**Hand-over note: two-hole desk punch for office supply chain**

I visited an office supply chain that sells filing products in North America. They want a hand-operated two-hole paper punch for small offices, bought by people who file thick reports and are tired of splitting them into small stacks. Volume is 200,000 a year.

**What it must do**
- Punch 25 sheets of ordinary copy paper, up to 0.105 mm a sheet, in one stroke.
- Holes to the North American two-hole pattern: 1/4 in (6.35 mm) at 2 3/4 in (69.85 mm), pitch within 0.5 mm. Hole centres 12 mm from the paper's edge, within 1 mm.
- Centre the holes on punched edges of 5, 6, 7, 8, 8 1/2, 10 and 11 in, and 210 and 297 mm. The setting must stay put between stacks.
- A full stack should need no more than 200 N from the palm.
- It must not tip at any point of the stroke.
- Chips stay inside until the user empties them, without tools.

**Size and life**
- It ships and is stored closed, in a carton of 210 x 170 x 85 mm inside, and must not spring open there.
- No more than 700 g; they pay freight by weight.
- Eight strokes a working day for four years, about 8,000 strokes. Dry indoor use, bare hands, some paper dust.

**Money**
- They need it from us at USD 3.50, packed. They said they would rather lose a refinement than go over.

**Who makes it**
We are a metal stationery maker with moulding, press and assembly shops, a paint line, and some turning, welding and laser cutting. Regular suppliers cover die casting, plating, wire forming, heat treatment, cold heading, grinding, rubber parts, printing and standard fasteners.

**Design reasoning**

## What 25 sheets ask for

The stack is 25 x 0.105 = 2.63 mm; I design for 2.65 mm, which is also about 28 thinner sheets of 0.095 mm. I take 730 N a punch as the cutting force, an estimate still to be tested. Two punches make 1,460 N, against a palm allowed 200 N.

Other load cases are the upward pull on the handle's pivots, the drag of paper on the rising punches, and a hand pressing far from the holes. Lengths below run from the tray's edge at the hinge end.

## Getting 1,460 N from a palm

| Choice | Taken | Rejected | Why it loses |
|---|---|---|---|
| Drive | Lever, pivot over the paper's edge | Straight-down press | The palm would supply all 1,460 N |
| Arm from pivot to drive pin | 12 mm | 10 mm | The 11.5 mm retainers, side by side on the two pins, would overlap |
| Punch end | V groove | Flat | The whole edge would cut at once |
| Die | The base's own deck | Hardened inserts | Two more pieces to make and fit, against a USD 3.50 price |
| Base sheet | 2 mm | 3 mm | Adds about 160 g and passes 700 g |
| Closed height | Latch | Handle that rests low | Under 85 mm it could rise only about 10°, for 2.5 mm of stroke |

The palm acts 10 mm from the handle's end, 108 mm from the pivot. Cutting takes 1,460 x 12 / 108 = 162 N. The springs add up to 2 x 101 x 12 / 108 = 22 N, so the hand needs about 185 N before friction and, I estimate, 197 N with it, still to be measured on a full stack.

That is why the handle reaches 118 mm from the pivot. One of 98.5 mm would save about 60 g with its shorter base, but would ask 197 x 108 / 88.5 = 240 N of the hand. The punch is 166.5 mm long, in a carton of 170 mm. The tray's tab would add 6 mm at the grip end, so it sits on the left side.

The long lever also bends the handle. If the opening between its arms ended 50.5 mm from the pivot, the corner there would carry 197 x 57.5 = 11,330 N mm. The opening runs on to 70 mm, 38 mm short of the palm, where the corner carries 197 x 38 = 7,490 N mm, a third less. The flanges along the opening taper from about 9 mm deep, 35 mm from the pivot, to 5 mm near its end.

## Eight millimetres of stroke

The punches start 0.2 mm above the 3 mm paper slot. The V is 4.11 mm deep, so the cut runs gradually through the stack, and its root must enter the die, here by 0.66 mm. Together that is 7.97 mm. The handle swings 41° to give it, from 39° above horizontal to 2° below.

The drive pin slides 2.7 mm across the punch's flat top and ends over its axis. Each punch therefore needs two guides: the bracket's floor, and a tab folded across the channel higher up. The tab's tongue sits in the opposite wall, so both walls carry the side load. The guide bores are 6.38 mm and the die 6.47 mm for a 6.35 mm punch, so the guides keep the punch off the die's edge.

In a normal cut a drive pin carries at most 730 + 101 = 831 N over a 20.1 mm span: 831 x 20.1 / 4 / 12.3 mm³ = 340 MPa. Mild steel would yield, so the pins are hardened and tempered boron steel.

## Holding the brackets down

The cut pulls each pivot up with about 730 - 81 = 649 N; the spring's force nearly cancels within the bracket. Rivets stand at 15 and 30.5 mm, the pivot at 39 mm. The rear rivet takes 649 x 24 / 15.5 = 1,005 N, or 51 MPa in a 5 mm shank. The front one is 4 mm.

Raised pads in the base lift the brackets and so form the paper slot. A lug bent from each bracket's floor reaches 1 mm into the deck, so no sheet slips under it. One bracket serves both sides; the right one has an unused latch hole, which is cheaper than a second die.

## Up again, and down for the carton

A coil round each punch gives 21 N at rest and 101 N at the bottom. I allow a tenth of the cut, 73 N, for stripping the paper while the full shank fills the stack. That lasts for about the first 0.7 mm of return, and each spring still gives about 94 N there. The drive pins stop the stroke with the springs at 12.3 mm; they close solid at 9.8 mm.

At rest the grip stands 137 mm high. A latch in the left bracket swings up under the handle's tail and holds it at 77 mm. The springs press the tail onto the latch and keep it there.

## Centring nine paper sizes

A strip with an upturned fence slides under the deck. Ticks show in a window at the centre line. The fence travels from 50.3 to 151 mm from the centre; the sizes need 63.5 to 148.5 mm. The carton's 210 mm allows one plain strip, 182 mm overall, so nothing has to telescope. A leaf spring presses it against the deck and friction holds the setting. A catch, bent down after fitting, stops it pulling out.

## Pieces and processes

| Piece | Material | Process | What it asks of the shape |
|---|---|---|---|
| Base | S235, 2 mm | Draw, emboss, pierce, paint | Sloped pads; die holes sized after forming and masked from paint |
| Brackets | S235, 1.5 mm | Progressive die, paint, ream | Relief beside the tab, bent last |
| Handle | S235, 1.5 mm | Draw, trim, side-pierce, paint | Round corners, low flanges there |
| Punches | C45, 56 HRC | Cut, groove, harden, grind | Plain rod; V ground across the end |
| Cross pins | 23MnB4, 22 HRC | Cold-head, harden, zinc | Simple head; soft enough for the retainers to bite |
| Return springs | Spring steel, 1.4 mm wire | Coil, preset, phosphate and oil | Closed ends |
| Latch | DC01, 1.5 mm | Blank, tumble, nickel | Rounded corners |
| Latch rivet | C10C | Cold-head, zinc, roll over | Hollow tail |
| Paper guide | DC01, 1 mm | Progressive die, nickel | Shallow ticks |
| Guide spring | Spring steel, 0.3 mm | Multi-slide | Bend radii of four thicknesses |
| Chip tray | PP | Mould | Draft, thin ribs, shallow snap lugs |

Bought: four bracket rivets, two DIN 6799 E-clips, four push-on retainers and a DIN 137 wave washer.

## Order of assembly

1. Rivet the latch and wave washer into the left bracket while it is loose.
2. Set both brackets over the die holes on mandrels and rivet them to the base.
3. Place the springs, drop the punches through and push on the E-clips.
4. Set the handle over the brackets, push the pins in from outside and the retainers on from inside.
5. Hook in the leaf spring, slide the guide in and bend its catch.
6. Punch a test stack, snap on the tray and latch the handle down.

## Check against the brief

| Target | Verdict |
|---|---|
| 25 sheets | Slot 3.0 mm for 2.63 mm: fits. Cutting force to be tested |
| Hole pattern | Met: 6.35 mm at 69.85 mm. Play in the dies shifts the pitch by 0.12 mm at most, which leaves the die holes 0.38 mm of the 0.5 mm |
| Edge distance | Met, within 1 mm: 12.0 mm at the bottom sheet, 12.15 mm at the top, where the stop's bend begins |
| Paper sizes | Met: all nine need 63.5 to 148.5 mm, and the fence travels from 50.3 to 151 mm |
| Setting stays put | To be tested |
| 200 N | Not shown: by estimate 185 N before friction, about 197 N with it. To be measured on a full stack; above 200 N the punches need a deeper V and more stroke |
| No tipping | Met for a palm pressing straight down: the handle's end stays within 158 mm, the skirt runs to 164.5 mm. A push that leans forward is to be tested |
| Chips | Met: closed wall to 0.1 mm under the deck; tray peels off by a tab |
| Carton | Met: 192 x 166.5 x 77 mm latched with the guide right in, and 207 mm wide with it right out. Staying latched in transit is to be tested |
| 700 g | Met as drawn: about 670 g. Paint and the sheet's thickness tolerance must fit in the 30 g left |
| 8,000 strokes | To be tested: the springs reach about 1,060 MPa, and I estimate 10,000 strokes |
| Dust and bare hands | Not shown: the guides' 0.03 mm of play is to be tested with paper dust, and cut sheet edges must be deburred |
| USD 3.50 | Not costed: pieces, assembly and packing at 200,000 a year are still to be summed. The deck as die and the shared bracket serve it |

Weak spots, of which the first three stay open:
- The die is unhardened, and I estimate that its rim just passes yield at the surface on a full stack. The base needs a stronger sheet, or hardened inserts after all.
- I estimate that the corner of the handle's opening just reaches yield at 240 N, a fifth more than a full stack takes. The notch beside the tab is the bracket's most stressed place; its stress is still to be worked out.
- If a jam puts 200 N of palm force on one punch, its pin sees 1,800 N and about 740 MPa, past yield, and the notch in its bracket may yield. A harder push bends them further. The drive pins must get thicker or harder, and the notch rounder.
- Each drive pin lands on one wall's edge and will mark the paint.
- The paper slot has no flared mouth, and the guide has no clicks.

design.py (build123d, millimetres) builds the pieces and their assembly, and ends with product, the parts list, where each made piece names the folder of its shop programs. Its other words: bodies: what moves as one, the first standing still; joins: how the copies of a body hold; joints: a tree, each at 0 in the pose drawn; after: joints that move first; holds_by: the pair that keeps a setting, or hand, or load; flexible: thin and springy; stops: copies that meet at the end of a range; followers: pushed along until they touch; springs: their two ends; order: each copy with the way it comes from, and how far; show: about six seconds of the product at work; set: formed after fitting; bends: pressed aside as the other moves; yearly: how many are made in a year; spec: the ratings, loads, sizes and flows of such a product.

FILE: design.py
"""Two-hole paper punch of pressed steel for 28 sheets. The hinge end lies toward -y, the grip end toward +y."""
from functools import cache
from math import cos, hypot, pi, radians, sin, sqrt, tan

from build123d import *


# Hole pattern: North American two-hole standard, 1/4 inch at 2 3/4 inch
PITCH, PUNCH_D, THROAT = 69.85, 6.35, 12
BORE_D, DIE_D = 6.38, 6.47  # stock reamers: the close guide keeps the punch off the edge of the die
SIDES = (-1, 1)
STATIONS = [side * PITCH / 2 for side in SIDES]
PUNCH_Y = 51  # punches and die holes
PAPER_SLOT, CUT_FORCE = 3, 730  # for 28 sheets; newtons a punch
PAPER_Y = PUNCH_Y - THROAT
BACKSTOP_W, BACKSTOP_Z, SOCKET_D = 3, 14.5, 4  # a lug from each bracket's floor reaches into a hole in the deck and stops the paper

# Base
BASE_T, BASE_EDGE_R, EMBOSS_R = 2, 3.2, 0.8  # the deck is the die
FOOT_Z, DECK_Z = 1.5, 15.5
UNDER_Z = DECK_Z - BASE_T
SHOULDER_Y = 89.5  # the sides curve in from here
DECK = dict(half=52.5, front=2.5, end=157, side_r=220, corner_r=18)
FOOT = dict(half=53, front=2, end=164.5, side_r=260, corner_r=23)
SEAM_W, SEAM_L = 1.2, 6  # open corners of the front skirt
PAD_W, PAD_FRONT, PAD_SLOPE, PAD_CORNER_R = 22, 6.5, 35, 5
PAD_END = PAPER_Y - 0.5  # under the bracket, clear of the paper
PAD_Z = DECK_Z + PAPER_SLOT
ARROW = [(-3.8, 7.5, 1.5), (3.8, 7.5, 1.5), (1.3, 35.5, 1.1), (-1.3, 35.5, 1.1)]  # x, y, radius
ARROW_H, ARROW_SLOPE = 0.5, 55
WINDOW_L, WINDOW_W, TROUGH_W = 33, 23, 20.4
INDEX_W, INDEX_L = 4, 3  # the notch that the ticks are read by
LOOP_X, LOOP_W, LOOP_DEPTH = 8.5, 4.5, 4  # two loops under the window carry the guide spring
SLOT_X = DECK["half"] - BASE_EDGE_R  # the guide's slots run up through the deck's round edge
SLOT_Z, SLOT_H, SLOT_STEP = 9, 3.5, 0.3  # below the guide they are deeper and wider, so that the edge's slug drops free
LUG_YS, LUG_L, LUG_SLOT_Z, LUG_SLOT_H = (22, 58), 8, 3.5, 3  # the tray snaps into slots in the skirt

# Chip tray
TRAY_H, TRAY_WALL, TRAY_PLAY, TRAY_DRAFT, TRAY_R = 7.2, 1.6, 0.3, 1, 0.4
LUG_Z, BARB, RELIEF_L = 3.1, 0.6, 32  # a slit in the floor lets the rim spring out at each lug
RIB_T, RIB_H, RIB_YS, RIB_L = 1, 3, (28, 92, 118, 142), 84  # floor ribs
WELL_W, WELL_FRONT, WELL_BACK, WELL_R = 96, 6.3, 60, 4  # a wall all round the chips
WELL_T, WELL_GAP, WELL_DRAFT = 1.2, 0.1, 0.6  # it ends just under the deck
PULL_Y, PULL_W, PULL_L, PULL_R, PULL_DRAFT = 94, 24, 6, 4, 3  # a thumb tab on the left side peels the tray off; the carton has no room for it at the grip end
RIM_X = FOOT["half"] + TRAY_PLAY + TRAY_WALL

# Lever
PIVOT_Y, PIVOT_Z, ARM = 39, 56, 12
REST, SWING = 39, 41  # the handle's slope at rest, and its travel
PIN_D, PIN_HOLE, PIN_L, PIN_HEAD_D, PIN_HEAD_H, PIN_POINT = 5, 5.3, 27, 8.5, 2, 0.6
DRIVE_Y, DRIVE_Z = PIVOT_Y + ARM * cos(radians(REST)), PIVOT_Z + ARM * sin(radians(REST))
STROKE = ARM * (sin(radians(REST)) + sin(radians(SWING - REST)))
PINS = [(side, y, z) for y, z in ((PIVOT_Y, PIVOT_Z), (DRIVE_Y, DRIVE_Z)) for side in SIDES]  # two pivots, two drive pins
RETAINER_D, RETAINER_T, RETAINER_H, RETAINER_RIM, RETAINER_TEETH, RETAINER_BITE = 11.5, 0.3, 1.3, 1.2, 4, 0.12

# Handle, about its pivot: y along it, z to its crown
HANDLE_T, HANDLE_EDGE_R = 1.5, 2.6
CROWN, TAIL, TAIL_R = 9.5, -23.5, 200
ARM_W = 21.6
GRIP = dict(half=(PITCH + ARM_W) / 2, end=118, side_r=165, corner_r=14)  # long enough to cut a full stack with 200 N
GRIP_SHOULDER = 39.5
FORM_DEPTH, TRIM = 15, 4  # the drawn shell, before its flanges and tails are trimmed
OPENING_HALF, OPENING_END, OPENING_R = (PITCH - ARM_W) / 2, 70, 9  # it ends near the palm, which spares its corners
FLANGE = [(TAIL, 4.5, 0), (10, -13, 9), (24, -2, 25), (81.5, -0.5, 80), (124.5, 3, 0)]  # lower edge: y, z, radius
OPENING_FLANGE = [(10, -FORM_DEPTH, 0), (25, -1, 25), (63.5, 4.5, 40), (79.5, 4.5, 0)]  # it is shallower round the opening

# Bracket
BRACKET_T, BRACKET_BEND_R, BRACKET_W = 1.5, 1.2, 16.8
BRACKET_FRONT, BRACKET_BACK, BRACKET_R = 7.5, 57, 41
FLOOR_Z = PAD_Z + BRACKET_T
LEFT_EAR_R, RIGHT_EAR_R, EAR_SLOPE = 5.5, 7, 36  # round the pivot; the right ear also takes the load of the stop
TAB_Z, TAB_FRONT, TAB_GAP = 43.3, 46, 0.3
NOTCH_Y, NOTCH_Z, NOTCH_R = 43.2, 39, 1.2
TONGUE_W, TONGUE_L = 4.5, 1.4  # the tab's tongue is driven into a mortise in the right wall
MORTISE_TOP, MORTISE_FLARE = 48.3, 0.3  # tall and flared, so that the tongue swings in as the tab is bent
COLLAR_D, COLLAR_H = PIN_HOLE + BRACKET_T, 0.7  # collars drawn out of the pivot holes locate the handle sideways
SOCKET_Y = PAPER_Y - BRACKET_T / 2
CUTOUT_FRONT, CUTOUT_W, CUTOUT_L, CUTOUT_R = PAPER_Y - 3.5, BACKSTOP_W + 2 * BRACKET_T, 8, 0.7  # frees the backstop
STOP_Z = DRIVE_Z - PIN_D / 2 - STROKE  # the drive pin lands on the right wall
RIVETS = ((15, 4), (30.5, 5))  # y, diameter; the rear rivet takes the pull of the pivot
RIVET_PLAY, RIVET_FLOAT = 0.1, 0.4  # in the base; in the bracket, which is set over its die on a mandrel
# the walls' curved edge touches the underside of the handle's tail at rest
TAIL_CENTRE = (PIVOT_Y + (TAIL_R - CROWN) * sin(radians(REST)), PIVOT_Z - (TAIL_R - CROWN) * cos(radians(REST)))
CURVE_Y = BRACKET_FRONT + BRACKET_R
CURVE_Z = TAIL_CENTRE[1] + sqrt((TAIL_R - HANDLE_T - BRACKET_R) ** 2 - (TAIL_CENTRE[0] - CURVE_Y) ** 2)
KNEE_Z = CURVE_Z + BRACKET_R * tan(radians(90 - EAR_SLOPE) / 2)
# Walls in y, z and radius, from the front edge back over the ear
LEFT_WALL, RIGHT_WALL = ([(BRACKET_FRONT, KNEE_Z, BRACKET_R), (PIVOT_Y + r, KNEE_Z + (PIVOT_Y + r - BRACKET_FRONT) * tan(radians(EAR_SLOPE)), r)]
                         for r in (LEFT_EAR_R, RIGHT_EAR_R))
NOTCH = [(PIVOT_Y + LEFT_EAR_R, PIVOT_Z - LEFT_EAR_R, 10), (NOTCH_Y, NOTCH_Z, NOTCH_R), (TAB_FRONT, NOTCH_Z, NOTCH_R)]
SHELF = [(PIVOT_Y + RIGHT_EAR_R, STOP_Z, 1), (BRACKET_BACK, STOP_Z, 1)]
MORTISE = [(PUNCH_Y + side * (TONGUE_W / 2 + flare), z, r) for side in SIDES
           for flare, z, r in ((0, TAB_Z - BRACKET_T, 0), (0, TAB_Z, 0), (MORTISE_FLARE, MORTISE_TOP, BRACKET_T / 2))[::side]]

# Punch, clip and spring
PUNCH_CHAMFER = 0.2
VEE_ANGLE, VEE_ROOT, VEE_LAND = 60, 1.4, 0.1  # the V is half as deep again as the stack, which spreads the cut
VEE_HALF = PUNCH_D / 2 - VEE_LAND
VEE_DEPTH = (VEE_HALF - VEE_ROOT / 2) / tan(radians(VEE_ANGLE / 2))
TIP_Z = PAD_Z + 0.2
PUNCH_L = DRIVE_Z - PIN_D / 2 - TIP_Z
CLIP_Z, CLIP_D, CLIP_T, GROOVE_D, GROOVE_W = 40.3, 11, 0.7, 5, 0.8  # DIN 6799 size 5; the groove is as wide as the wheel
GROOVE_Z = CLIP_Z + CLIP_T - GROOVE_W - TIP_Z
SPRING_WIRE, SPRING_D, SPRING_COILS, SPRING_FREE = 1.4, 10.6, 5, 22.4  # 21 to 101 N, to strip a full stack
SPRING_L = CLIP_Z - FLOOR_Z

# Latch, about its rivet
LATCH_Y, LATCH_Z, LATCH_T, LATCH_HUB_R = 19.5, 38, 1.5, 5
LATCH_SWING, LOCKED = 124, 33.3  # the lobe goes past centre under the handle's tail, and holds it pressed so far
TENON_D, TENON_HOLE, CLINCH_D, CLINCH_H, CLINCH_R = 4, 4.1, 6, 0.8, 0.6  # the shoulder rivet's tail
HOLLOW_D, HOLLOW_DEPTH, HOLLOW_CONE = 2.8, 0.2, 0.6  # the tail is hollow into the latch, so that it rolls over without swelling the shoulder
WASHER_D, WASHER_BORE, WASHER_T, WASHER_GAP = 10, 5.3, 0.5, 0.75  # DIN 137 wave washer, 1 high when free, gives the drag
SHOULDER_L = BRACKET_T + WASHER_GAP
TENON_END = -SHOULDER_L - LATCH_T
LATCH_X = STATIONS[0] - BRACKET_W / 2 + SHOULDER_L
HEEL_Z = DECK_Z - LATCH_Z  # the finger tab's heel rests on the deck
LATCH = [  # y, z, radius
    (7.5, -2.5, LATCH_HUB_R), (4, 7, LATCH_HUB_R),  # hub
    (-12, -1, 1), (-15.5, 1.5, 1), (-22, 0, 3), (-25, -2, 2), (-22, -8.5, 15), (-16.6, -15.6, 0.8),  # shoulder and lobe
    (-21.8, -19.3, 2), (-21.5, -25.5, 1.5), (-18, -24.5, 1), (-16.5, HEEL_Z, 1), (-13, HEEL_Z, 0.5), (-13, -17, 2),  # finger tab
]

# Paper guide, about the foot of its fence
GUIDE_T, GUIDE_W, GUIDE_L, GUIDE_Y, GUIDE_BEND_R, GUIDE_PLAY = 1, 14, 181, 75, 1, 0.3
GUIDE_SET, GUIDE_NEAR, GUIDE_FAR = 87.5, SLOT_X + GUIDE_BEND_R, 151  # the fence from the centre line: as it stands, and at its two stops
CATCH_W, CATCH_H, CATCH_R, CATCH_PLAY = 3.5, 2.2, 0.5, 0.6  # lanced down after fitting, it meets the right loop
CATCH_X = GUIDE_FAR + LOOP_X + LOOP_W / 2
FENCE_NEAR_H, FENCE_FAR_H, FENCE_R = 17.5, 14.5, 1
GUIDE_HOLE_D, GUIDE_HOLE_X, GUIDE_TAIL_R = 4, 12, 8.5
PAPER_SIZES = (127, 152.4, 177.8, 203.2, 210, 215.9, 254, 279.4, 297)  # 5 to 8 inch, A5, letter, 10 inch, letter, A4
TICK_L, TICK_W, TICK_DEPTH = 8, 1.1, 0.1

# Guide spring
LEAF_T, LEAF_W, LEAF_CREST, LEAF_CREST_R, LEAF_BEND_R, LEAF_HOOK = 0.3, 12, 4, 5, 1.2, 2.6
LEAF_FREE = 6  # degrees by which each leg is bent further than it sits
LEAF_SPAN = 2 * LOOP_X + LOOP_W
LEAF_RISE = LOOP_DEPTH - BASE_T - GUIDE_T - LEAF_T
FORK_X, FORK_W = LEAF_SPAN / 2 - 1, CATCH_W + 2 * CATCH_PLAY  # its hooks are forked to let the guide's catch through

LOW = (Align.CENTER, Align.CENTER, Align.MIN)


def rounded(points):
    """A polygon of (u, v, corner radius)."""
    with BuildSketch() as sketch:
        with BuildLine():
            Polyline([p[:2] for p in points], close=True)
        make_face()
        for u, v, radius in points:
            if radius:
                fillet(sketch.vertices().sort_by_distance((u, v, 0))[0], radius)
    return sketch.sketch


def shield(half, front, end, side_r, corner_r, shoulder=SHOULDER_Y, inset=0):
    """The plan of base and handle: square in front, with sides that curve in to two round corners."""
    half, front, end, side_r = half - inset, front + inset, end - inset, side_r - inset
    tip = half - side_r + sqrt(side_r**2 - (end - shoulder) ** 2)
    with BuildSketch() as plan:
        with BuildLine():
            Polyline((-half, shoulder), (-half, front), (half, front), (half, shoulder))
            RadiusArc((half, shoulder), (tip, end), -side_r)
            Line((tip, end), (-tip, end))
            RadiusArc((-tip, end), (-half, shoulder), -side_r)
        make_face()
        fillet(plan.vertices().group_by(Axis.Y)[-1], corner_r - inset)
    return plan.sketch


@cache
def base_form(inset):
    """What the base's outside encloses, or with inset = BASE_T its inside."""
    top = DECK_Z - inset
    lean = inset * (hypot(1, (FOOT["end"] - DECK["end"]) / (DECK_Z - FOOT_Z)) - 1)  # the grip end slopes
    with BuildPart() as form:
        for z, plan in ((FOOT_Z, FOOT), (DECK_Z, DECK)):
            with BuildSketch(Plane.XY.offset(z)):
                add(shield(**{**plan, "end": plan["end"] - lean}, inset=inset))
        loft(ruled=True)
        if inset:
            split(bisect_by=Plane.XY.offset(top), keep=Keep.BOTTOM)
        fillet(form.edges().group_by(Axis.Z)[-1], BASE_EDGE_R - inset)

        # pads
        shrink = inset * tan(radians(90 - PAD_SLOPE) / 2)
        with BuildSketch(Plane.XY.offset(top)):
            with Locations([(x, (PAD_FRONT + PAD_END) / 2) for x in STATIONS]):
                RectangleRounded(PAD_W - 2 * shrink, PAD_END - PAD_FRONT - 2 * shrink, PAD_CORNER_R - shrink)
        extrude(amount=PAPER_SLOT, taper=PAD_SLOPE)
        fillet(form.edges().group_by(Axis.Z)[-1], EMBOSS_R + BASE_T - inset)
        deck = form.faces().filter_by(Plane.XY).filter_by_position(Axis.Z, top - 0.01, top + 0.01)[0]
        fillet([edge for wire in deck.inner_wires() for edge in wire.edges()], EMBOSS_R + inset)

        # centre arrow
        with BuildSketch(Plane.XY.offset(top)):
            add(rounded(ARROW))
        extrude(amount=ARROW_H, taper=ARROW_SLOPE)

        # trough, of which the window leaves two loops
        grow = inset * tan(radians(22.5))
        with BuildSketch(Plane.XY.offset(top)):
            with Locations((0, GUIDE_Y)):
                Rectangle(LEAF_SPAN + 2 * (LOOP_DEPTH + grow), TROUGH_W + 2 * grow)
        extrude(amount=-LOOP_DEPTH, taper=45, mode=Mode.SUBTRACT)
        for level, radius in ((0, EMBOSS_R + inset), (-1, EMBOSS_R + BASE_T - inset)):
            across = form.edges().filter_by(Axis.X).filter_by_position(Axis.Y, GUIDE_Y - WINDOW_W, GUIDE_Y + WINDOW_W)
            fillet(across.group_by(Axis.Z)[level], radius)
    return form.part


def skirt_x(z):
    """Half the base's width at height z."""
    return FOOT["half"] + (DECK["half"] - FOOT["half"]) * (z - FOOT_Z) / (DECK_Z - FOOT_Z)


# The window: three openings in the deck, with the loops between them
WINDOW_FRONT, WINDOW_BACK = GUIDE_Y - WINDOW_W / 2, GUIDE_Y + WINDOW_W / 2
INDEX = [(INDEX_W / 2, WINDOW_BACK, 0), (0, WINDOW_BACK + INDEX_L, 0.8), (-INDEX_W / 2, WINDOW_BACK, 0)]
WINDOW_CUTS = [[(a, WINDOW_FRONT, 0), (b, WINDOW_FRONT, 0), (b, WINDOW_BACK, 0), *notch, (a, WINDOW_BACK, 0)] for a, b, notch in (
    (LOOP_W / 2 - LOOP_X, LOOP_X - LOOP_W / 2, INDEX), (LEAF_SPAN / 2, WINDOW_L / 2, []), (-WINDOW_L / 2, -LEAF_SPAN / 2, []))]
# Notches for the guide in the deck's edge: middle, length, width
SLOT_W, SLOT_TOP = GUIDE_W + 2 * GUIDE_PLAY, SLOT_Z + SLOT_H
EDGE_CUTS = [((side * FOOT["half"], GUIDE_Y), 2 * (FOOT["half"] - SLOT_X), SLOT_W) for side in SIDES]
# Slots in the skirt, under those notches and for the lugs: side, middle, width, height. The guide's catch passes through the right one
SKIRT_CUTS = [(side, (GUIDE_Y, SLOT_Z + SLOT_H / 2), SLOT_W + 2 * SLOT_STEP, SLOT_H) for side in SIDES]
SKIRT_CUTS += [(side, (y, LUG_SLOT_Z + LUG_SLOT_H / 2), LUG_L + 1.5, LUG_SLOT_H) for side in SIDES for y in LUG_YS]
LUG_ROOT, LUG_TIP = FOOT["half"] + TRAY_PLAY + 0.1, skirt_x(LUG_SLOT_Z) - BARB
LUG = [(LUG_ROOT, LUG_Z), (LUG_TIP, LUG_Z + LUG_ROOT - LUG_TIP), (LUG_TIP, LUG_Z + LUG_ROOT - LUG_TIP + 0.3), (LUG_ROOT, TRAY_H - 0.2)]


def make_base():
    with BuildPart() as base:
        add(base_form(0))
        add(base_form(BASE_T), mode=Mode.SUBTRACT)
        with BuildSketch():
            for outline in WINDOW_CUTS:
                add(rounded(outline))
            for side in SIDES:
                with Locations((side * FOOT["half"], FOOT["front"])):
                    SlotOverall(2 * SEAM_L, SEAM_W, rotation=-side * 45)
            with Locations([(x, PUNCH_Y) for x in STATIONS]):
                Circle(DIE_D / 2)
            with Locations([(x, SOCKET_Y) for x in STATIONS]):
                Circle(SOCKET_D / 2)
            for y, d in RIVETS:
                with Locations([(x, y) for x in STATIONS]):
                    Circle((d + RIVET_PLAY) / 2)
        extrude(amount=PAD_Z, mode=Mode.SUBTRACT)
        for side, middle, width, height in SKIRT_CUTS:
            with BuildSketch(Plane.YZ.offset(side * SLOT_X)):
                with Locations(middle):
                    Rectangle(width, height)
            extrude(amount=side * 6, mode=Mode.SUBTRACT)
        with BuildSketch(Plane.XY.offset(SLOT_TOP)):
            for middle, length, width in EDGE_CUTS:
                with Locations(middle):
                    Rectangle(length, width)
        extrude(amount=2 * BASE_T, mode=Mode.SUBTRACT)
    return base.part


def tray_form(z, out):
    """A drafted block from height z to the tray's rim, which stands out from the base's foot."""
    with BuildPart() as form:
        for level in (z, TRAY_H):
            with BuildSketch(Plane.XY.offset(level)) as plan:
                add(shield(**FOOT, inset=-out - (level - FOOT_Z) * tan(radians(TRAY_DRAFT))))
                fillet(plan.vertices().group_by(Axis.Y)[0], TRAY_R + out / 2)
        loft(ruled=True)
        fillet(form.edges().group_by(Axis.Z)[0], TRAY_R)
    return form.part


def lug_windows():
    """The slits in the tray's floor, through which the mould also forms the lugs' undersides."""
    with BuildPart() as windows:
        for y in LUG_YS:
            with BuildSketch(Plane.XZ.offset(-y)):
                Polygon((LUG_TIP - 0.3, 0), (LUG_ROOT + 0.1, 0), *LUG[:2], align=None)
            extrude(amount=RELIEF_L / 2, both=True)
        mirror(about=Plane.YZ)
    return windows.part


def pull_form():
    """A drafted post on the thumb tab's outline, round which the mould parts."""
    with BuildPart() as form:
        with BuildSketch():
            with Locations((-RIM_X, PULL_Y)):
                RectangleRounded(2 * PULL_L, PULL_W, PULL_R)
        extrude(amount=TRAY_H, taper=-PULL_DRAFT)
    return form.part


def make_tray():
    with BuildPart() as tray:
        add(pull_form())
        with BuildSketch(Plane.XZ.offset(-PULL_Y)):  # over the thumb tab the rim's draft is reversed
            add(rounded([(-RIM_X - 0.2, TRAY_H, 0), (-RIM_X - 2 * PULL_L, TRAY_H, 0), (-RIM_X - 2 * PULL_L, FOOT_Z, 0), (-RIM_X - 0.3, FOOT_Z, 0.8)]))
        extrude(amount=PULL_W, both=True, mode=Mode.SUBTRACT)
        add(tray_form(0, TRAY_PLAY + TRAY_WALL))
        add(tray_form(FOOT_Z, TRAY_PLAY), mode=Mode.SUBTRACT)
        with BuildSketch(Plane.XY.offset(FOOT_Z)):
            with Locations([(0, y) for y in RIB_YS]):
                Rectangle(RIB_L, RIB_T)
        extrude(amount=RIB_H, taper=TRAY_DRAFT)
        with BuildSketch(Plane.XY.offset(FOOT_Z)):
            with Locations((0, (WELL_FRONT + WELL_BACK) / 2)):
                for grow, mode in ((WELL_T, Mode.ADD), (-WELL_T, Mode.SUBTRACT)):
                    RectangleRounded(WELL_W + grow, WELL_BACK - WELL_FRONT + grow, WELL_R + grow / 2, mode=mode)
        extrude(amount=UNDER_Z - FOOT_Z - WELL_GAP, taper=WELL_DRAFT)
        well, floor = tray.faces().filter_by(Plane.XY).group_by(Axis.Z)[1].sort_by(SortBy.AREA)[-2:]
        fillet(well.edges() + [edge for wire in floor.inner_wires() for edge in wire.edges()], TRAY_R)
        for y in LUG_YS:
            with BuildSketch(Plane.XZ.offset(-y)):
                Polygon(*reversed(LUG), align=None)
                mirror(about=Plane.YZ)
            extrude(amount=LUG_L / 2, both=True)
        add(lug_windows(), mode=Mode.SUBTRACT)
    return tray.part

@cache
def handle_form(inset):
    """What the handle's outside encloses before it is trimmed, or with inset = HANDLE_T its inside."""
    front = TAIL - TRIM
    with BuildPart() as form:
        with BuildSketch(Plane.XY.offset(-FORM_DEPTH)):
            add(shield(**GRIP, front=front - inset, shoulder=GRIP_SHOULDER, inset=inset))
            with Locations((0, OPENING_END + inset)):
                RectangleRounded(2 * (OPENING_HALF + inset), GRIP["end"], OPENING_R + inset, align=(Align.CENTER, Align.MAX), mode=Mode.SUBTRACT)
        extrude(amount=CROWN - inset + FORM_DEPTH)
        with BuildSketch(Plane.YZ):  # the crown falls toward the tail
            Rectangle(-front, 2 * CROWN, align=(Align.MAX, Align.MIN))
            with Locations((0, CROWN - TAIL_R)):
                Circle(TAIL_R - inset, mode=Mode.SUBTRACT)
        extrude(amount=GRIP["half"], both=True, mode=Mode.SUBTRACT)
        rim = [e for e in form.edges() if e.bounding_box().min.Z > 0 and e.center().Y > front + 1 and abs(e.center().Y) > 0.01]
        fillet(rim, HANDLE_EDGE_R - inset)
    return form.part


def under_opening():
    """The room below the shallow flange of the handle's opening."""
    with BuildPart() as room:
        with BuildSketch(Plane.YZ):
            add(rounded(OPENING_FLANGE + [(OPENING_FLANGE[-1][0], -FORM_DEPTH, 0)]))
        extrude(amount=OPENING_HALF + 2 * HANDLE_T, both=True)
    return room.part

def make_handle():
    with BuildPart() as handle:
        add(handle_form(0))
        add(handle_form(HANDLE_T), mode=Mode.SUBTRACT)
        with BuildSketch(Plane.YZ):
            add(rounded(FLANGE + [(FLANGE[-1][0], 2 * CROWN, 0), (TAIL, 2 * CROWN, 0)]))
            with Locations((0, 0), (ARM, 0)):
                Circle(PIN_HOLE / 2, mode=Mode.SUBTRACT)
        extrude(amount=PITCH, both=True, mode=Mode.INTERSECT)
        add(under_opening(), mode=Mode.SUBTRACT)
    return handle.part


def bent_lug(t, radius, drop):
    """The section of a lug that is bent down from sheet: the sheet lies on v = 0, the lug's outer face on u = 0."""
    root = -radius - 2 * t
    return rounded([(root, 0, 0), (-t, 0, radius), (-t, -drop, 0), (0, -drop, 0), (0, t, radius + t), (root, t, 0)])


def make_bracket():
    """About the punch's station in x; y and z are the product's."""
    half, outer_r = BRACKET_W / 2, BRACKET_BEND_R + BRACKET_T
    with BuildPart() as bracket:
        with BuildSketch(Plane.XZ):  # channel
            for inset, mode in ((0, Mode.ADD), (BRACKET_T, Mode.SUBTRACT)):
                with Locations((0, PAD_Z + inset)):
                    RectangleRounded(BRACKET_W - 2 * inset, 60, outer_r - inset, align=(Align.CENTER, Align.MIN), mode=mode)
        extrude(amount=-BRACKET_BACK)
        left = LEFT_WALL + NOTCH + [(y, TAB_Z - outer_r, 0) for y in (TAB_FRONT, BRACKET_BACK)]
        for side, outline in zip(SIDES, (left, RIGHT_WALL + SHELF)):
            with BuildSketch(Plane.YZ):
                Rectangle(BRACKET_BACK, 100, align=Align.MIN)
                add(rounded([(BRACKET_FRONT, 0, 0), *outline, (BRACKET_BACK, 0, 0)]), mode=Mode.SUBTRACT)
                if side > 0:
                    add(rounded(MORTISE))
            extrude(amount=half, dir=(side, 0, 0), mode=Mode.SUBTRACT)
        with Locations(Plane.YZ * Pos(PIVOT_Y, PIVOT_Z)):
            with Locations([(0, 0, side * (half + COLLAR_H / 2)) for side in SIDES]):
                Cylinder(COLLAR_D / 2, COLLAR_H)
            Hole(PIN_HOLE / 2)
        with Locations(Plane.YZ.offset(BRACKET_T - half) * Pos(LATCH_Y, LATCH_Z)):
            Hole(PIN_HOLE / 2, BRACKET_T)

        tip = half - BRACKET_T - TAB_GAP
        with BuildSketch(Plane.XZ.offset(-TAB_FRONT)):  # the tab is the punch's upper guide
            add(rounded([(-half, TAB_Z - outer_r - 1, 0), (BRACKET_T - half, TAB_Z - outer_r - 1, 0), (BRACKET_T - half, TAB_Z - BRACKET_T, BRACKET_BEND_R),
                         (tip, TAB_Z - BRACKET_T, 0), (tip, TAB_Z, 0), (-half, TAB_Z, outer_r)]))
        extrude(amount=TAB_FRONT - BRACKET_BACK)
        with Locations((tip, PUNCH_Y, TAB_Z)):
            Box(TONGUE_L, TONGUE_W, BRACKET_T, align=(Align.MIN, Align.CENTER, Align.MAX))

        with BuildSketch(Plane.XY.offset(PAD_Z)):
            with Locations((0, PUNCH_Y)):
                Circle(BORE_D / 2)
            for y, d in RIVETS:
                with Locations((0, y)):
                    Circle((d + RIVET_FLOAT) / 2)
        extrude(amount=TAB_Z - PAD_Z, mode=Mode.SUBTRACT)

        with BuildSketch(Plane.XY.offset(PAD_Z)):  # backstop
            with Locations((0, CUTOUT_FRONT)):
                RectangleRounded(CUTOUT_W, CUTOUT_L, CUTOUT_R, align=(Align.CENTER, Align.MIN))
        extrude(amount=BRACKET_T, mode=Mode.SUBTRACT)
        with BuildSketch(Plane.YZ):
            with Locations((PAPER_Y, PAD_Z)):
                add(bent_lug(BRACKET_T, BRACKET_BEND_R, PAD_Z - BACKSTOP_Z))
        extrude(amount=BACKSTOP_W / 2, both=True)
    return bracket.part


def make_punch():
    """Stands on its two points."""
    with BuildPart() as punch:
        Cylinder(PUNCH_D / 2, PUNCH_L, align=LOW)
        chamfer(punch.edges().sort_by(Axis.Z)[-1], PUNCH_CHAMFER)
        with BuildSketch(Plane.XY.offset(GROOVE_Z)):
            Circle(PUNCH_D)
            Circle(GROOVE_D / 2, mode=Mode.SUBTRACT)
        extrude(amount=GROOVE_W, mode=Mode.SUBTRACT)
        with BuildSketch(Plane.YZ):
            Trapezoid(2 * VEE_HALF, VEE_DEPTH, 90 - VEE_ANGLE / 2, align=(Align.CENTER, Align.MIN))
        extrude(amount=PUNCH_D, both=True, mode=Mode.SUBTRACT)
    return punch.part


def make_return_spring():
    """The room that the coil takes as fitted."""
    with BuildPart() as spring:
        Cylinder(SPRING_D / 2, SPRING_L, align=LOW)
        Cylinder(SPRING_D / 2 - SPRING_WIRE, SPRING_L, align=LOW, mode=Mode.SUBTRACT)
    return spring.part


def make_clip():
    """DIN 6799 size 5, with a plain mouth for its three prongs"""
    with BuildPart() as clip:
        with BuildSketch():
            Circle(CLIP_D / 2)
            Circle(GROOVE_D / 2, mode=Mode.SUBTRACT)
            Rectangle(CLIP_D, 0.82 * GROOVE_D, align=(Align.MIN, Align.CENTER), mode=Mode.SUBTRACT)
        extrude(amount=CLIP_T)
    return clip.part


def headed(shank):
    """A dome head with its underside on z = 0, over a shank of (r, z) that runs down to the axis."""
    rim = (PIN_HEAD_D / 2, PIN_HEAD_H / 2)
    with BuildPart() as pin:
        with BuildSketch(Plane.XZ) as section:
            with BuildLine():
                TangentArc((0, PIN_HEAD_H), rim, tangent=(1, 0))
                Polyline(rim, (PIN_HEAD_D / 2, 0), (PIN_D / 2, 0), *shank, (0, PIN_HEAD_H))
            make_face()
            fillet(section.vertices().sort_by_distance(rim)[0], 0.7)
        revolve()
    return pin.part


def make_pin():
    return headed([(PIN_D / 2, 2 * PIN_POINT - PIN_L), (PIN_D / 2 - PIN_POINT, -PIN_L), (0, -PIN_L)])


def shoulder_rivet(tail):
    """A semi-tubular shoulder rivet, with a tail of (r, z) from its tenon round to its hollow."""
    floor = TENON_END + HOLLOW_DEPTH
    return headed([(PIN_D / 2, -SHOULDER_L), (TENON_D / 2, -SHOULDER_L), *tail, (HOLLOW_D / 2, floor), (0, floor + HOLLOW_CONE)])


def make_latch_rivet():
    """As set: the shoulder turns in the bracket's wall and the wave washer, the hollow tail is rolled over the latch."""
    tip = TENON_END - CLINCH_H
    with BuildPart() as rivet:
        add(shoulder_rivet([(TENON_D / 2, TENON_END), (CLINCH_D / 2, TENON_END), (CLINCH_D / 2, tip), (HOLLOW_D / 2, tip)]))
        fillet(rivet.edges().group_by(Axis.Z)[0], CLINCH_R)
    return rivet.part


def make_wave_washer():
    """Drawn flat, without its wave"""
    with BuildPart() as washer:
        Cylinder(WASHER_D / 2, WASHER_T, align=LOW)
        Hole(WASHER_BORE / 2)
    return washer.part


def make_retainer():
    """Push-on washer for a 5 mm shaft: its teeth bite the pin, its rim lies on z = 0."""
    bore, rim = PIN_D / 2 - RETAINER_BITE, RETAINER_D / 2 - RETAINER_RIM
    with BuildPart() as retainer:
        with BuildSketch(Plane.XZ):
            Polygon((bore, RETAINER_H - RETAINER_T), (rim, 0), (RETAINER_D / 2, 0), (RETAINER_D / 2, RETAINER_T), (rim, RETAINER_T), (bore, RETAINER_H), align=None)
        revolve()
        with BuildSketch():
            with PolarLocations(bore - 1, RETAINER_TEETH, 45):
                add(rounded([(0, -0.3, 0), (rim - bore + 1, -1.4, 0.5), (rim - bore + 1, 1.4, 0.5), (0, 0.3, 0)]))
        extrude(amount=RETAINER_H, mode=Mode.SUBTRACT)
    return retainer.part


def make_bracket_rivet(d):
    """Solid round-head rivet, as set."""
    grip, head, rise = BRACKET_T + BASE_T, 0.875 * d, 0.6 * d
    with BuildPart() as rivet:
        with BuildSketch(Plane.XZ):
            with BuildLine():
                Polyline((head, 0), (d / 2, 0), (d / 2, -grip), (head, -grip))
                TangentArc((0, rise), (head, 0), tangent=(1, 0))
                TangentArc((0, -grip - rise), (head, -grip), tangent=(1, 0))
                Line((0, rise), (0, -grip - rise))
            make_face()
        revolve()
    return rivet.part


def make_latch():
    with BuildPart() as latch:
        with BuildSketch():
            add(rounded(LATCH))
            Circle(TENON_HOLE / 2, mode=Mode.SUBTRACT)
        extrude(amount=LATCH_T)
    return latch.part


def guide_strip():
    """The guide as it is slid in: the fence's inner face lies on x = 0, the strip's underside on z = 0."""
    half = GUIDE_W / 2
    with BuildPart() as guide:
        with BuildSketch(Plane.XZ):
            add(rounded([(-GUIDE_T, 0, GUIDE_BEND_R + GUIDE_T), (GUIDE_L, 0, 0), (GUIDE_L, GUIDE_T, 0), (0, GUIDE_T, GUIDE_BEND_R), (0, FENCE_NEAR_H, 0), (-GUIDE_T, FENCE_NEAR_H, 0)]))
        extrude(amount=half, both=True)
        with BuildSketch(Plane.YZ):  # the fence's sloping top
            add(rounded([(-half, 0, 0), (half, 0, 0), (half, FENCE_FAR_H, FENCE_R), (-half, FENCE_NEAR_H, FENCE_R)]))
        extrude(amount=GUIDE_L, both=True, mode=Mode.INTERSECT)
        with BuildSketch():  # round tail and hanging hole
            with Locations((GUIDE_L - GUIDE_TAIL_R, 0)):
                Rectangle(GUIDE_TAIL_R, GUIDE_W, align=(Align.MIN, Align.CENTER))
                Circle(GUIDE_TAIL_R, mode=Mode.SUBTRACT)
            with Locations((GUIDE_HOLE_X, 0)):
                Circle(GUIDE_HOLE_D / 2)
        extrude(amount=GUIDE_T, mode=Mode.SUBTRACT)
        for z, mode in ((0, Mode.ADD), (GUIDE_T, Mode.SUBTRACT)):  # a pressed tick stands at the index notch when its paper size is set
            with BuildSketch(Plane.XY.offset(z)):
                with Locations([(size / 2, 0) for size in PAPER_SIZES]):
                    Rectangle(TICK_W + 2 * TICK_DEPTH, TICK_L + 2 * TICK_DEPTH)
            extrude(amount=-TICK_DEPTH, taper=45, mode=mode)
    return guide.part


def make_guide():
    """As set, with its catch."""
    length = pi / 2 * (CATCH_R + GUIDE_T / 2) + CATCH_H - CATCH_R
    with BuildPart() as guide:
        add(guide_strip())
        with Locations((CATCH_X + GUIDE_T + CATCH_R, 0, 0)):
            Box(length, CATCH_W, GUIDE_T, align=(Align.MAX, Align.CENTER, Align.MIN), mode=Mode.SUBTRACT)
        with BuildSketch(Plane((CATCH_X, 0, 0), x_dir=(-1, 0, 0), z_dir=(0, 1, 0))):
            add(bent_lug(GUIDE_T, CATCH_R, CATCH_H))
        extrude(amount=CATCH_W / 2, both=True)
    return guide.part


def make_guide_spring():
    """As fitted: z = 0 is the top of the loops, whose outer edges it hooks over. The guide lies on it at every setting."""
    slope = LEAF_RISE / ((LEAF_SPAN - LEAF_CREST) / 2)
    knee = LEAF_SPAN / 2 + LEAF_BEND_R
    with BuildPart() as leaf:
        with BuildSketch(Plane.XZ):
            for t, mode in ((LEAF_T, Mode.ADD), (0, Mode.SUBTRACT)):
                side = [(LEAF_CREST / 2 + t * slope / 2, LEAF_RISE + t, LEAF_CREST_R + t), (knee + t, t - slope * (LEAF_BEND_R + t), LEAF_BEND_R + t), (knee + t, -LEAF_HOOK, 0)]
                add(rounded(side + [(-x, z, r) for x, z, r in reversed(side)]), mode=mode)
        extrude(amount=LEAF_W / 2, both=True)
        with BuildSketch():
            with Locations([(side * LEAF_SPAN, 0) for side in SIDES]):
                RectangleRounded(2 * (LEAF_SPAN - FORK_X), FORK_W, CATCH_PLAY)
        extrude(amount=LEAF_HOOK, both=True, mode=Mode.SUBTRACT)
    return leaf.part


if __name__ == "__main__":
    bracket, punch, spring, clip = make_bracket(), make_punch(), make_return_spring(), make_clip()
    pin, retainer = make_pin(), make_retainer()
    front_rivet, rear_rivet = (make_bracket_rivet(d) for _, d in RIVETS)
    assembly = Compound(children=[
        Location() * make_base(),  # Base-1
        Location() * make_tray(),  # Chip tray-1
        *[Location((x, 0, 0)) * bracket for x in STATIONS],  # Bracket
        *[Location((x, RIVETS[0][0], FLOOR_Z)) * front_rivet for x in STATIONS],  # Front rivet
        *[Location((x, RIVETS[1][0], FLOOR_Z)) * rear_rivet for x in STATIONS],  # Rear rivet
        *[Location((x, PUNCH_Y, TIP_Z)) * punch for x in STATIONS],  # Punch
        *[Location((x, PUNCH_Y, FLOOR_Z)) * spring for x in STATIONS],  # Return spring
        *[Location((x, PUNCH_Y, CLIP_Z), (0, 0, -90)) * clip for x in STATIONS],  # E-clip
        Location((0, PIVOT_Y, PIVOT_Z), (REST, 0, 0)) * make_handle(),  # Handle-1
        *[Location((s * GRIP["half"], y, z), (0, s * 90, 0)) * pin for s, y, z in PINS],  # Cross pin
        *[Location((s * OPENING_HALF, y, z), (0, -s * 90, 0)) * retainer for s, y, z in PINS],  # Retainer
        Location((LATCH_X, LATCH_Y, LATCH_Z), (90, 90, 0)) * make_latch(),  # Latch-1
        Location((LATCH_X, LATCH_Y, LATCH_Z), (0, -90, 0)) * make_wave_washer(),  # Wave washer-1
        Location((LATCH_X - SHOULDER_L, LATCH_Y, LATCH_Z), (0, -90, 0)) * make_latch_rivet(),  # Latch rivet-1
        Location((-GUIDE_SET, GUIDE_Y, UNDER_Z - GUIDE_T)) * make_guide(),  # Paper guide-1
        Location((0, GUIDE_Y, DECK_Z - LOOP_DEPTH)) * make_guide_spring(),  # Guide spring-1
    ])

PAINT = "#34343f paint"
product = {
    "name": "Two-hole paper punch",
    "yearly": 200000,
    "pieces": {
        "Base": {"folder": "base", "material": "mild steel S235", "finish": PAINT},
        "Chip tray": {"folder": "chip_tray", "material": "PP", "finish": "#34343f plastic"},
        "Bracket": {"folder": "bracket", "material": "mild steel S235", "finish": PAINT},
        "Handle": {"folder": "handle", "material": "mild steel S235", "finish": PAINT},
        "Punch": {"folder": "punch", "material": "steel C45", "finish": "steel"},
        "Return spring": {"folder": "return_spring", "material": "spring steel", "finish": "blackened steel"},
        "Cross pin": {"folder": "cross_pin", "material": "bolt steel 23MnB4", "finish": "zinc steel"},
        "Latch": {"folder": "latch", "material": "steel DC01", "finish": "nickel"},
        "Latch rivet": {"folder": "latch_rivet", "material": "cold-heading steel C10C", "finish": "zinc steel", "set": True},
        "Paper guide": {"folder": "paper_guide", "material": "steel DC01", "finish": "nickel", "set": True},
        "Guide spring": {"folder": "guide_spring", "material": "spring steel", "finish": "blackened steel", "flexible": True},
        **{name: {"bought": f"RIVET {d}x{BRACKET_T + BASE_T:g}", "finish": "blackened steel"} for name, (_, d) in zip(("Front rivet", "Rear rivet"), RIVETS)},
        "Wave washer": {"bought": "DIN137 M5"},
        "E-clip": {"bought": "DIN6799 5"},
        "Retainer": {"bought": "push-on retaining washer for a 5 mm shaft", "material": "spring steel", "finish": "nickel", "grams": 0.2, "flexible": True},
    },
    "bodies": {
        "frame": ["Base-1"],
        "handle": ["Handle-1"],
        **{f"pin {n}": [f"Cross pin-{n}", f"Retainer-{n}"] for n in (1, 2, 3, 4)},
        "left punch": ["Punch-1", "E-clip-1"],
        "right punch": ["Punch-2", "E-clip-2"],
        "latch": ["Latch-1", "Latch rivet-1"],
        "guide": ["Paper guide-1"],
    },
    "joins": [["Chip tray-1", "Base-1", "snap"], ["Latch rivet-1", "Latch-1", "stake"]]
    + [[f"{name} rivet-{n}", f"Bracket-{n}", "stake"] for name in ("Front", "Rear") for n in (1, 2)]  # upset, they swell to fill their holes
    + [[f"Retainer-{n}", f"Cross pin-{n}", "clamp"] for n in (1, 2, 3, 4)]
    + [[f"E-clip-{n}", f"Punch-{n}", "snap"] for n in (1, 2)],
    "joints": [
        {"name": "press", "type": "hinge", "on": "frame", "moves": "handle", "at": [0, PIVOT_Y, PIVOT_Z], "axis": [-1, 0, 0], "range": [0, SWING],
         "holds_by": "hand"},  # the springs return it, and the latch props it at LOCKED
        # the round punches are also free to turn in their guides
        *[{"name": f"{side} stroke", "type": "slide", "on": "frame", "moves": f"{side} punch", "at": [x, PUNCH_Y, TAB_Z], "axis": [0, 0, -1], "range": [0, STROKE]}
          for side, x in zip(("left", "right"), STATIONS)],
        *[{"name": f"pin {n} turn", "type": "hinge", "on": "handle", "moves": f"pin {n}", "at": [s * PITCH / 2, y, z], "axis": [1, 0, 0]}
          for n, (s, y, z) in enumerate(PINS, 1)],
        {"name": "lock", "type": "hinge", "on": "frame", "moves": "latch", "at": [LATCH_X, LATCH_Y, LATCH_Z], "axis": [-1, 0, 0], "range": [0, LATCH_SWING],
         "after": {"press": SWING}, "holds_by": ["Wave washer-1", "Latch-1"]},
        {"name": "paper size", "type": "slide", "on": "frame", "moves": "guide", "at": [0, GUIDE_Y, UNDER_Z], "axis": [-1, 0, 0],
         "range": [GUIDE_NEAR - GUIDE_SET, GUIDE_FAR - GUIDE_SET], "holds_by": ["Guide spring-1", "Paper guide-1"]},
    ],
    "stops": [
        *[{"joint": "press", "at": 0, "between": ["Handle-1", f"Bracket-{n}"]} for n in (1, 2)],
        *[{"joint": "press", "at": SWING, "between": [f"Cross pin-{n + 2}", f"Bracket-{n}"]} for n in (1, 2)],
        {"joint": "lock", "at": 0, "between": ["Latch-1", "Base-1"]},
        {"joint": "lock", "at": LATCH_SWING, "between": ["Latch-1", "Handle-1"]},
        *[{"joint": "paper size", "at": end - GUIDE_SET, "between": ["Paper guide-1", "Base-1"]} for end in (GUIDE_NEAR, GUIDE_FAR)],
    ],
    "followers": [
        {"joint": "left stroke", "between": ["Punch-1", "Cross pin-3"], "toward": -1},
        {"joint": "right stroke", "between": ["Punch-2", "Cross pin-4"], "toward": -1},
    ],
    "bends": [["Guide spring-1", "Paper guide-1"]],
    "springs": [{"copy": f"Return spring-{n}", "from": ["frame", [x, PUNCH_Y, FLOOR_Z]], "to": [f"{side} punch", [x, PUNCH_Y, CLIP_Z]]}
                for n, side, x in zip((1, 2), ("left", "right"), STATIONS)],

    "order": [
        {"group": "latch bracket", "steps": [
            {"put": ["Bracket-1"]},
            {"put": ["Wave washer-1"], "from": [0, -1, 0], "travel": 40},
            {"put": ["Latch-1"], "from": [0, -1, 0], "travel": 40},
            {"put": ["Latch rivet-1"], "from": [-1, 0, 0], "travel": 15},  # rolled over on a horn in the channel
        ]},
        {"put": ["Base-1"]},
        {"put": ["@latch bracket", "Bracket-2"], "from": [0, 0, 1], "travel": 30},  # on mandrels through their guides and dies
        {"put": [f"{name} rivet-{n}" for name in ("Front", "Rear") for n in (1, 2)], "from": [0, 0, -1], "travel": 30},  # drawn as set
        {"put": ["Return spring-1", "Return spring-2"], "from": [0, 1, 0], "travel": 20},
        {"put": ["Punch-1", "Punch-2"], "from": [0, 0, 1], "travel": 50},
        {"put": ["E-clip-1", "E-clip-2"], "from": [0, 1, 0], "travel": 20},
        {"put": ["Handle-1"], "from": [0, -sin(radians(REST)), cos(radians(REST))], "travel": 40},
        {"put": ["Cross pin-1", "Cross pin-3"], "from": [-1, 0, 0], "travel": 30},
        {"put": ["Cross pin-2", "Cross pin-4"], "from": [1, 0, 0], "travel": 30},
        {"put": ["Retainer-1", "Retainer-3"], "from": [1, 0, 0], "travel": 10},
        {"put": ["Retainer-2", "Retainer-4"], "from": [-1, 0, 0], "travel": 10},
        {"put": ["Guide spring-1"], "from": [0, 0, 1], "travel": 15},
        {"put": ["Paper guide-1"], "from": [-1, 0, 0], "travel": 150},  # under a jig's pad that fills the window; then its catch is lanced outside the base
        {"put": ["Chip tray-1"], "from": [0, 0, -1], "travel": 20},
    ],
    "spec": {
        "work": [{"drive": "press", "by": "arm", "out": f"{side} stroke", "travel": 7, "newtons": CUT_FORCE} for side in ("left", "right")],
        "loads": [{"joint": "press", "newtons": 200}],  # shared by the two punches
        "grams": 670,
    },
    "show": [
        {"move": {"paper size": PAPER_SIZES[-2] / 2 - GUIDE_SET}, "seconds": 1},
        {"move": {"press": SWING}, "seconds": 1},
        {"move": {"press": 0}, "seconds": 0.8},
        {"move": {"paper size": 0}, "seconds": 0.8},
        {"move": {"press": SWING}, "seconds": 0.9},
        {"move": {"lock": LATCH_SWING - 5}, "seconds": 1},
        {"move": {"press": LOCKED}, "seconds": 0.5},
    ],
}
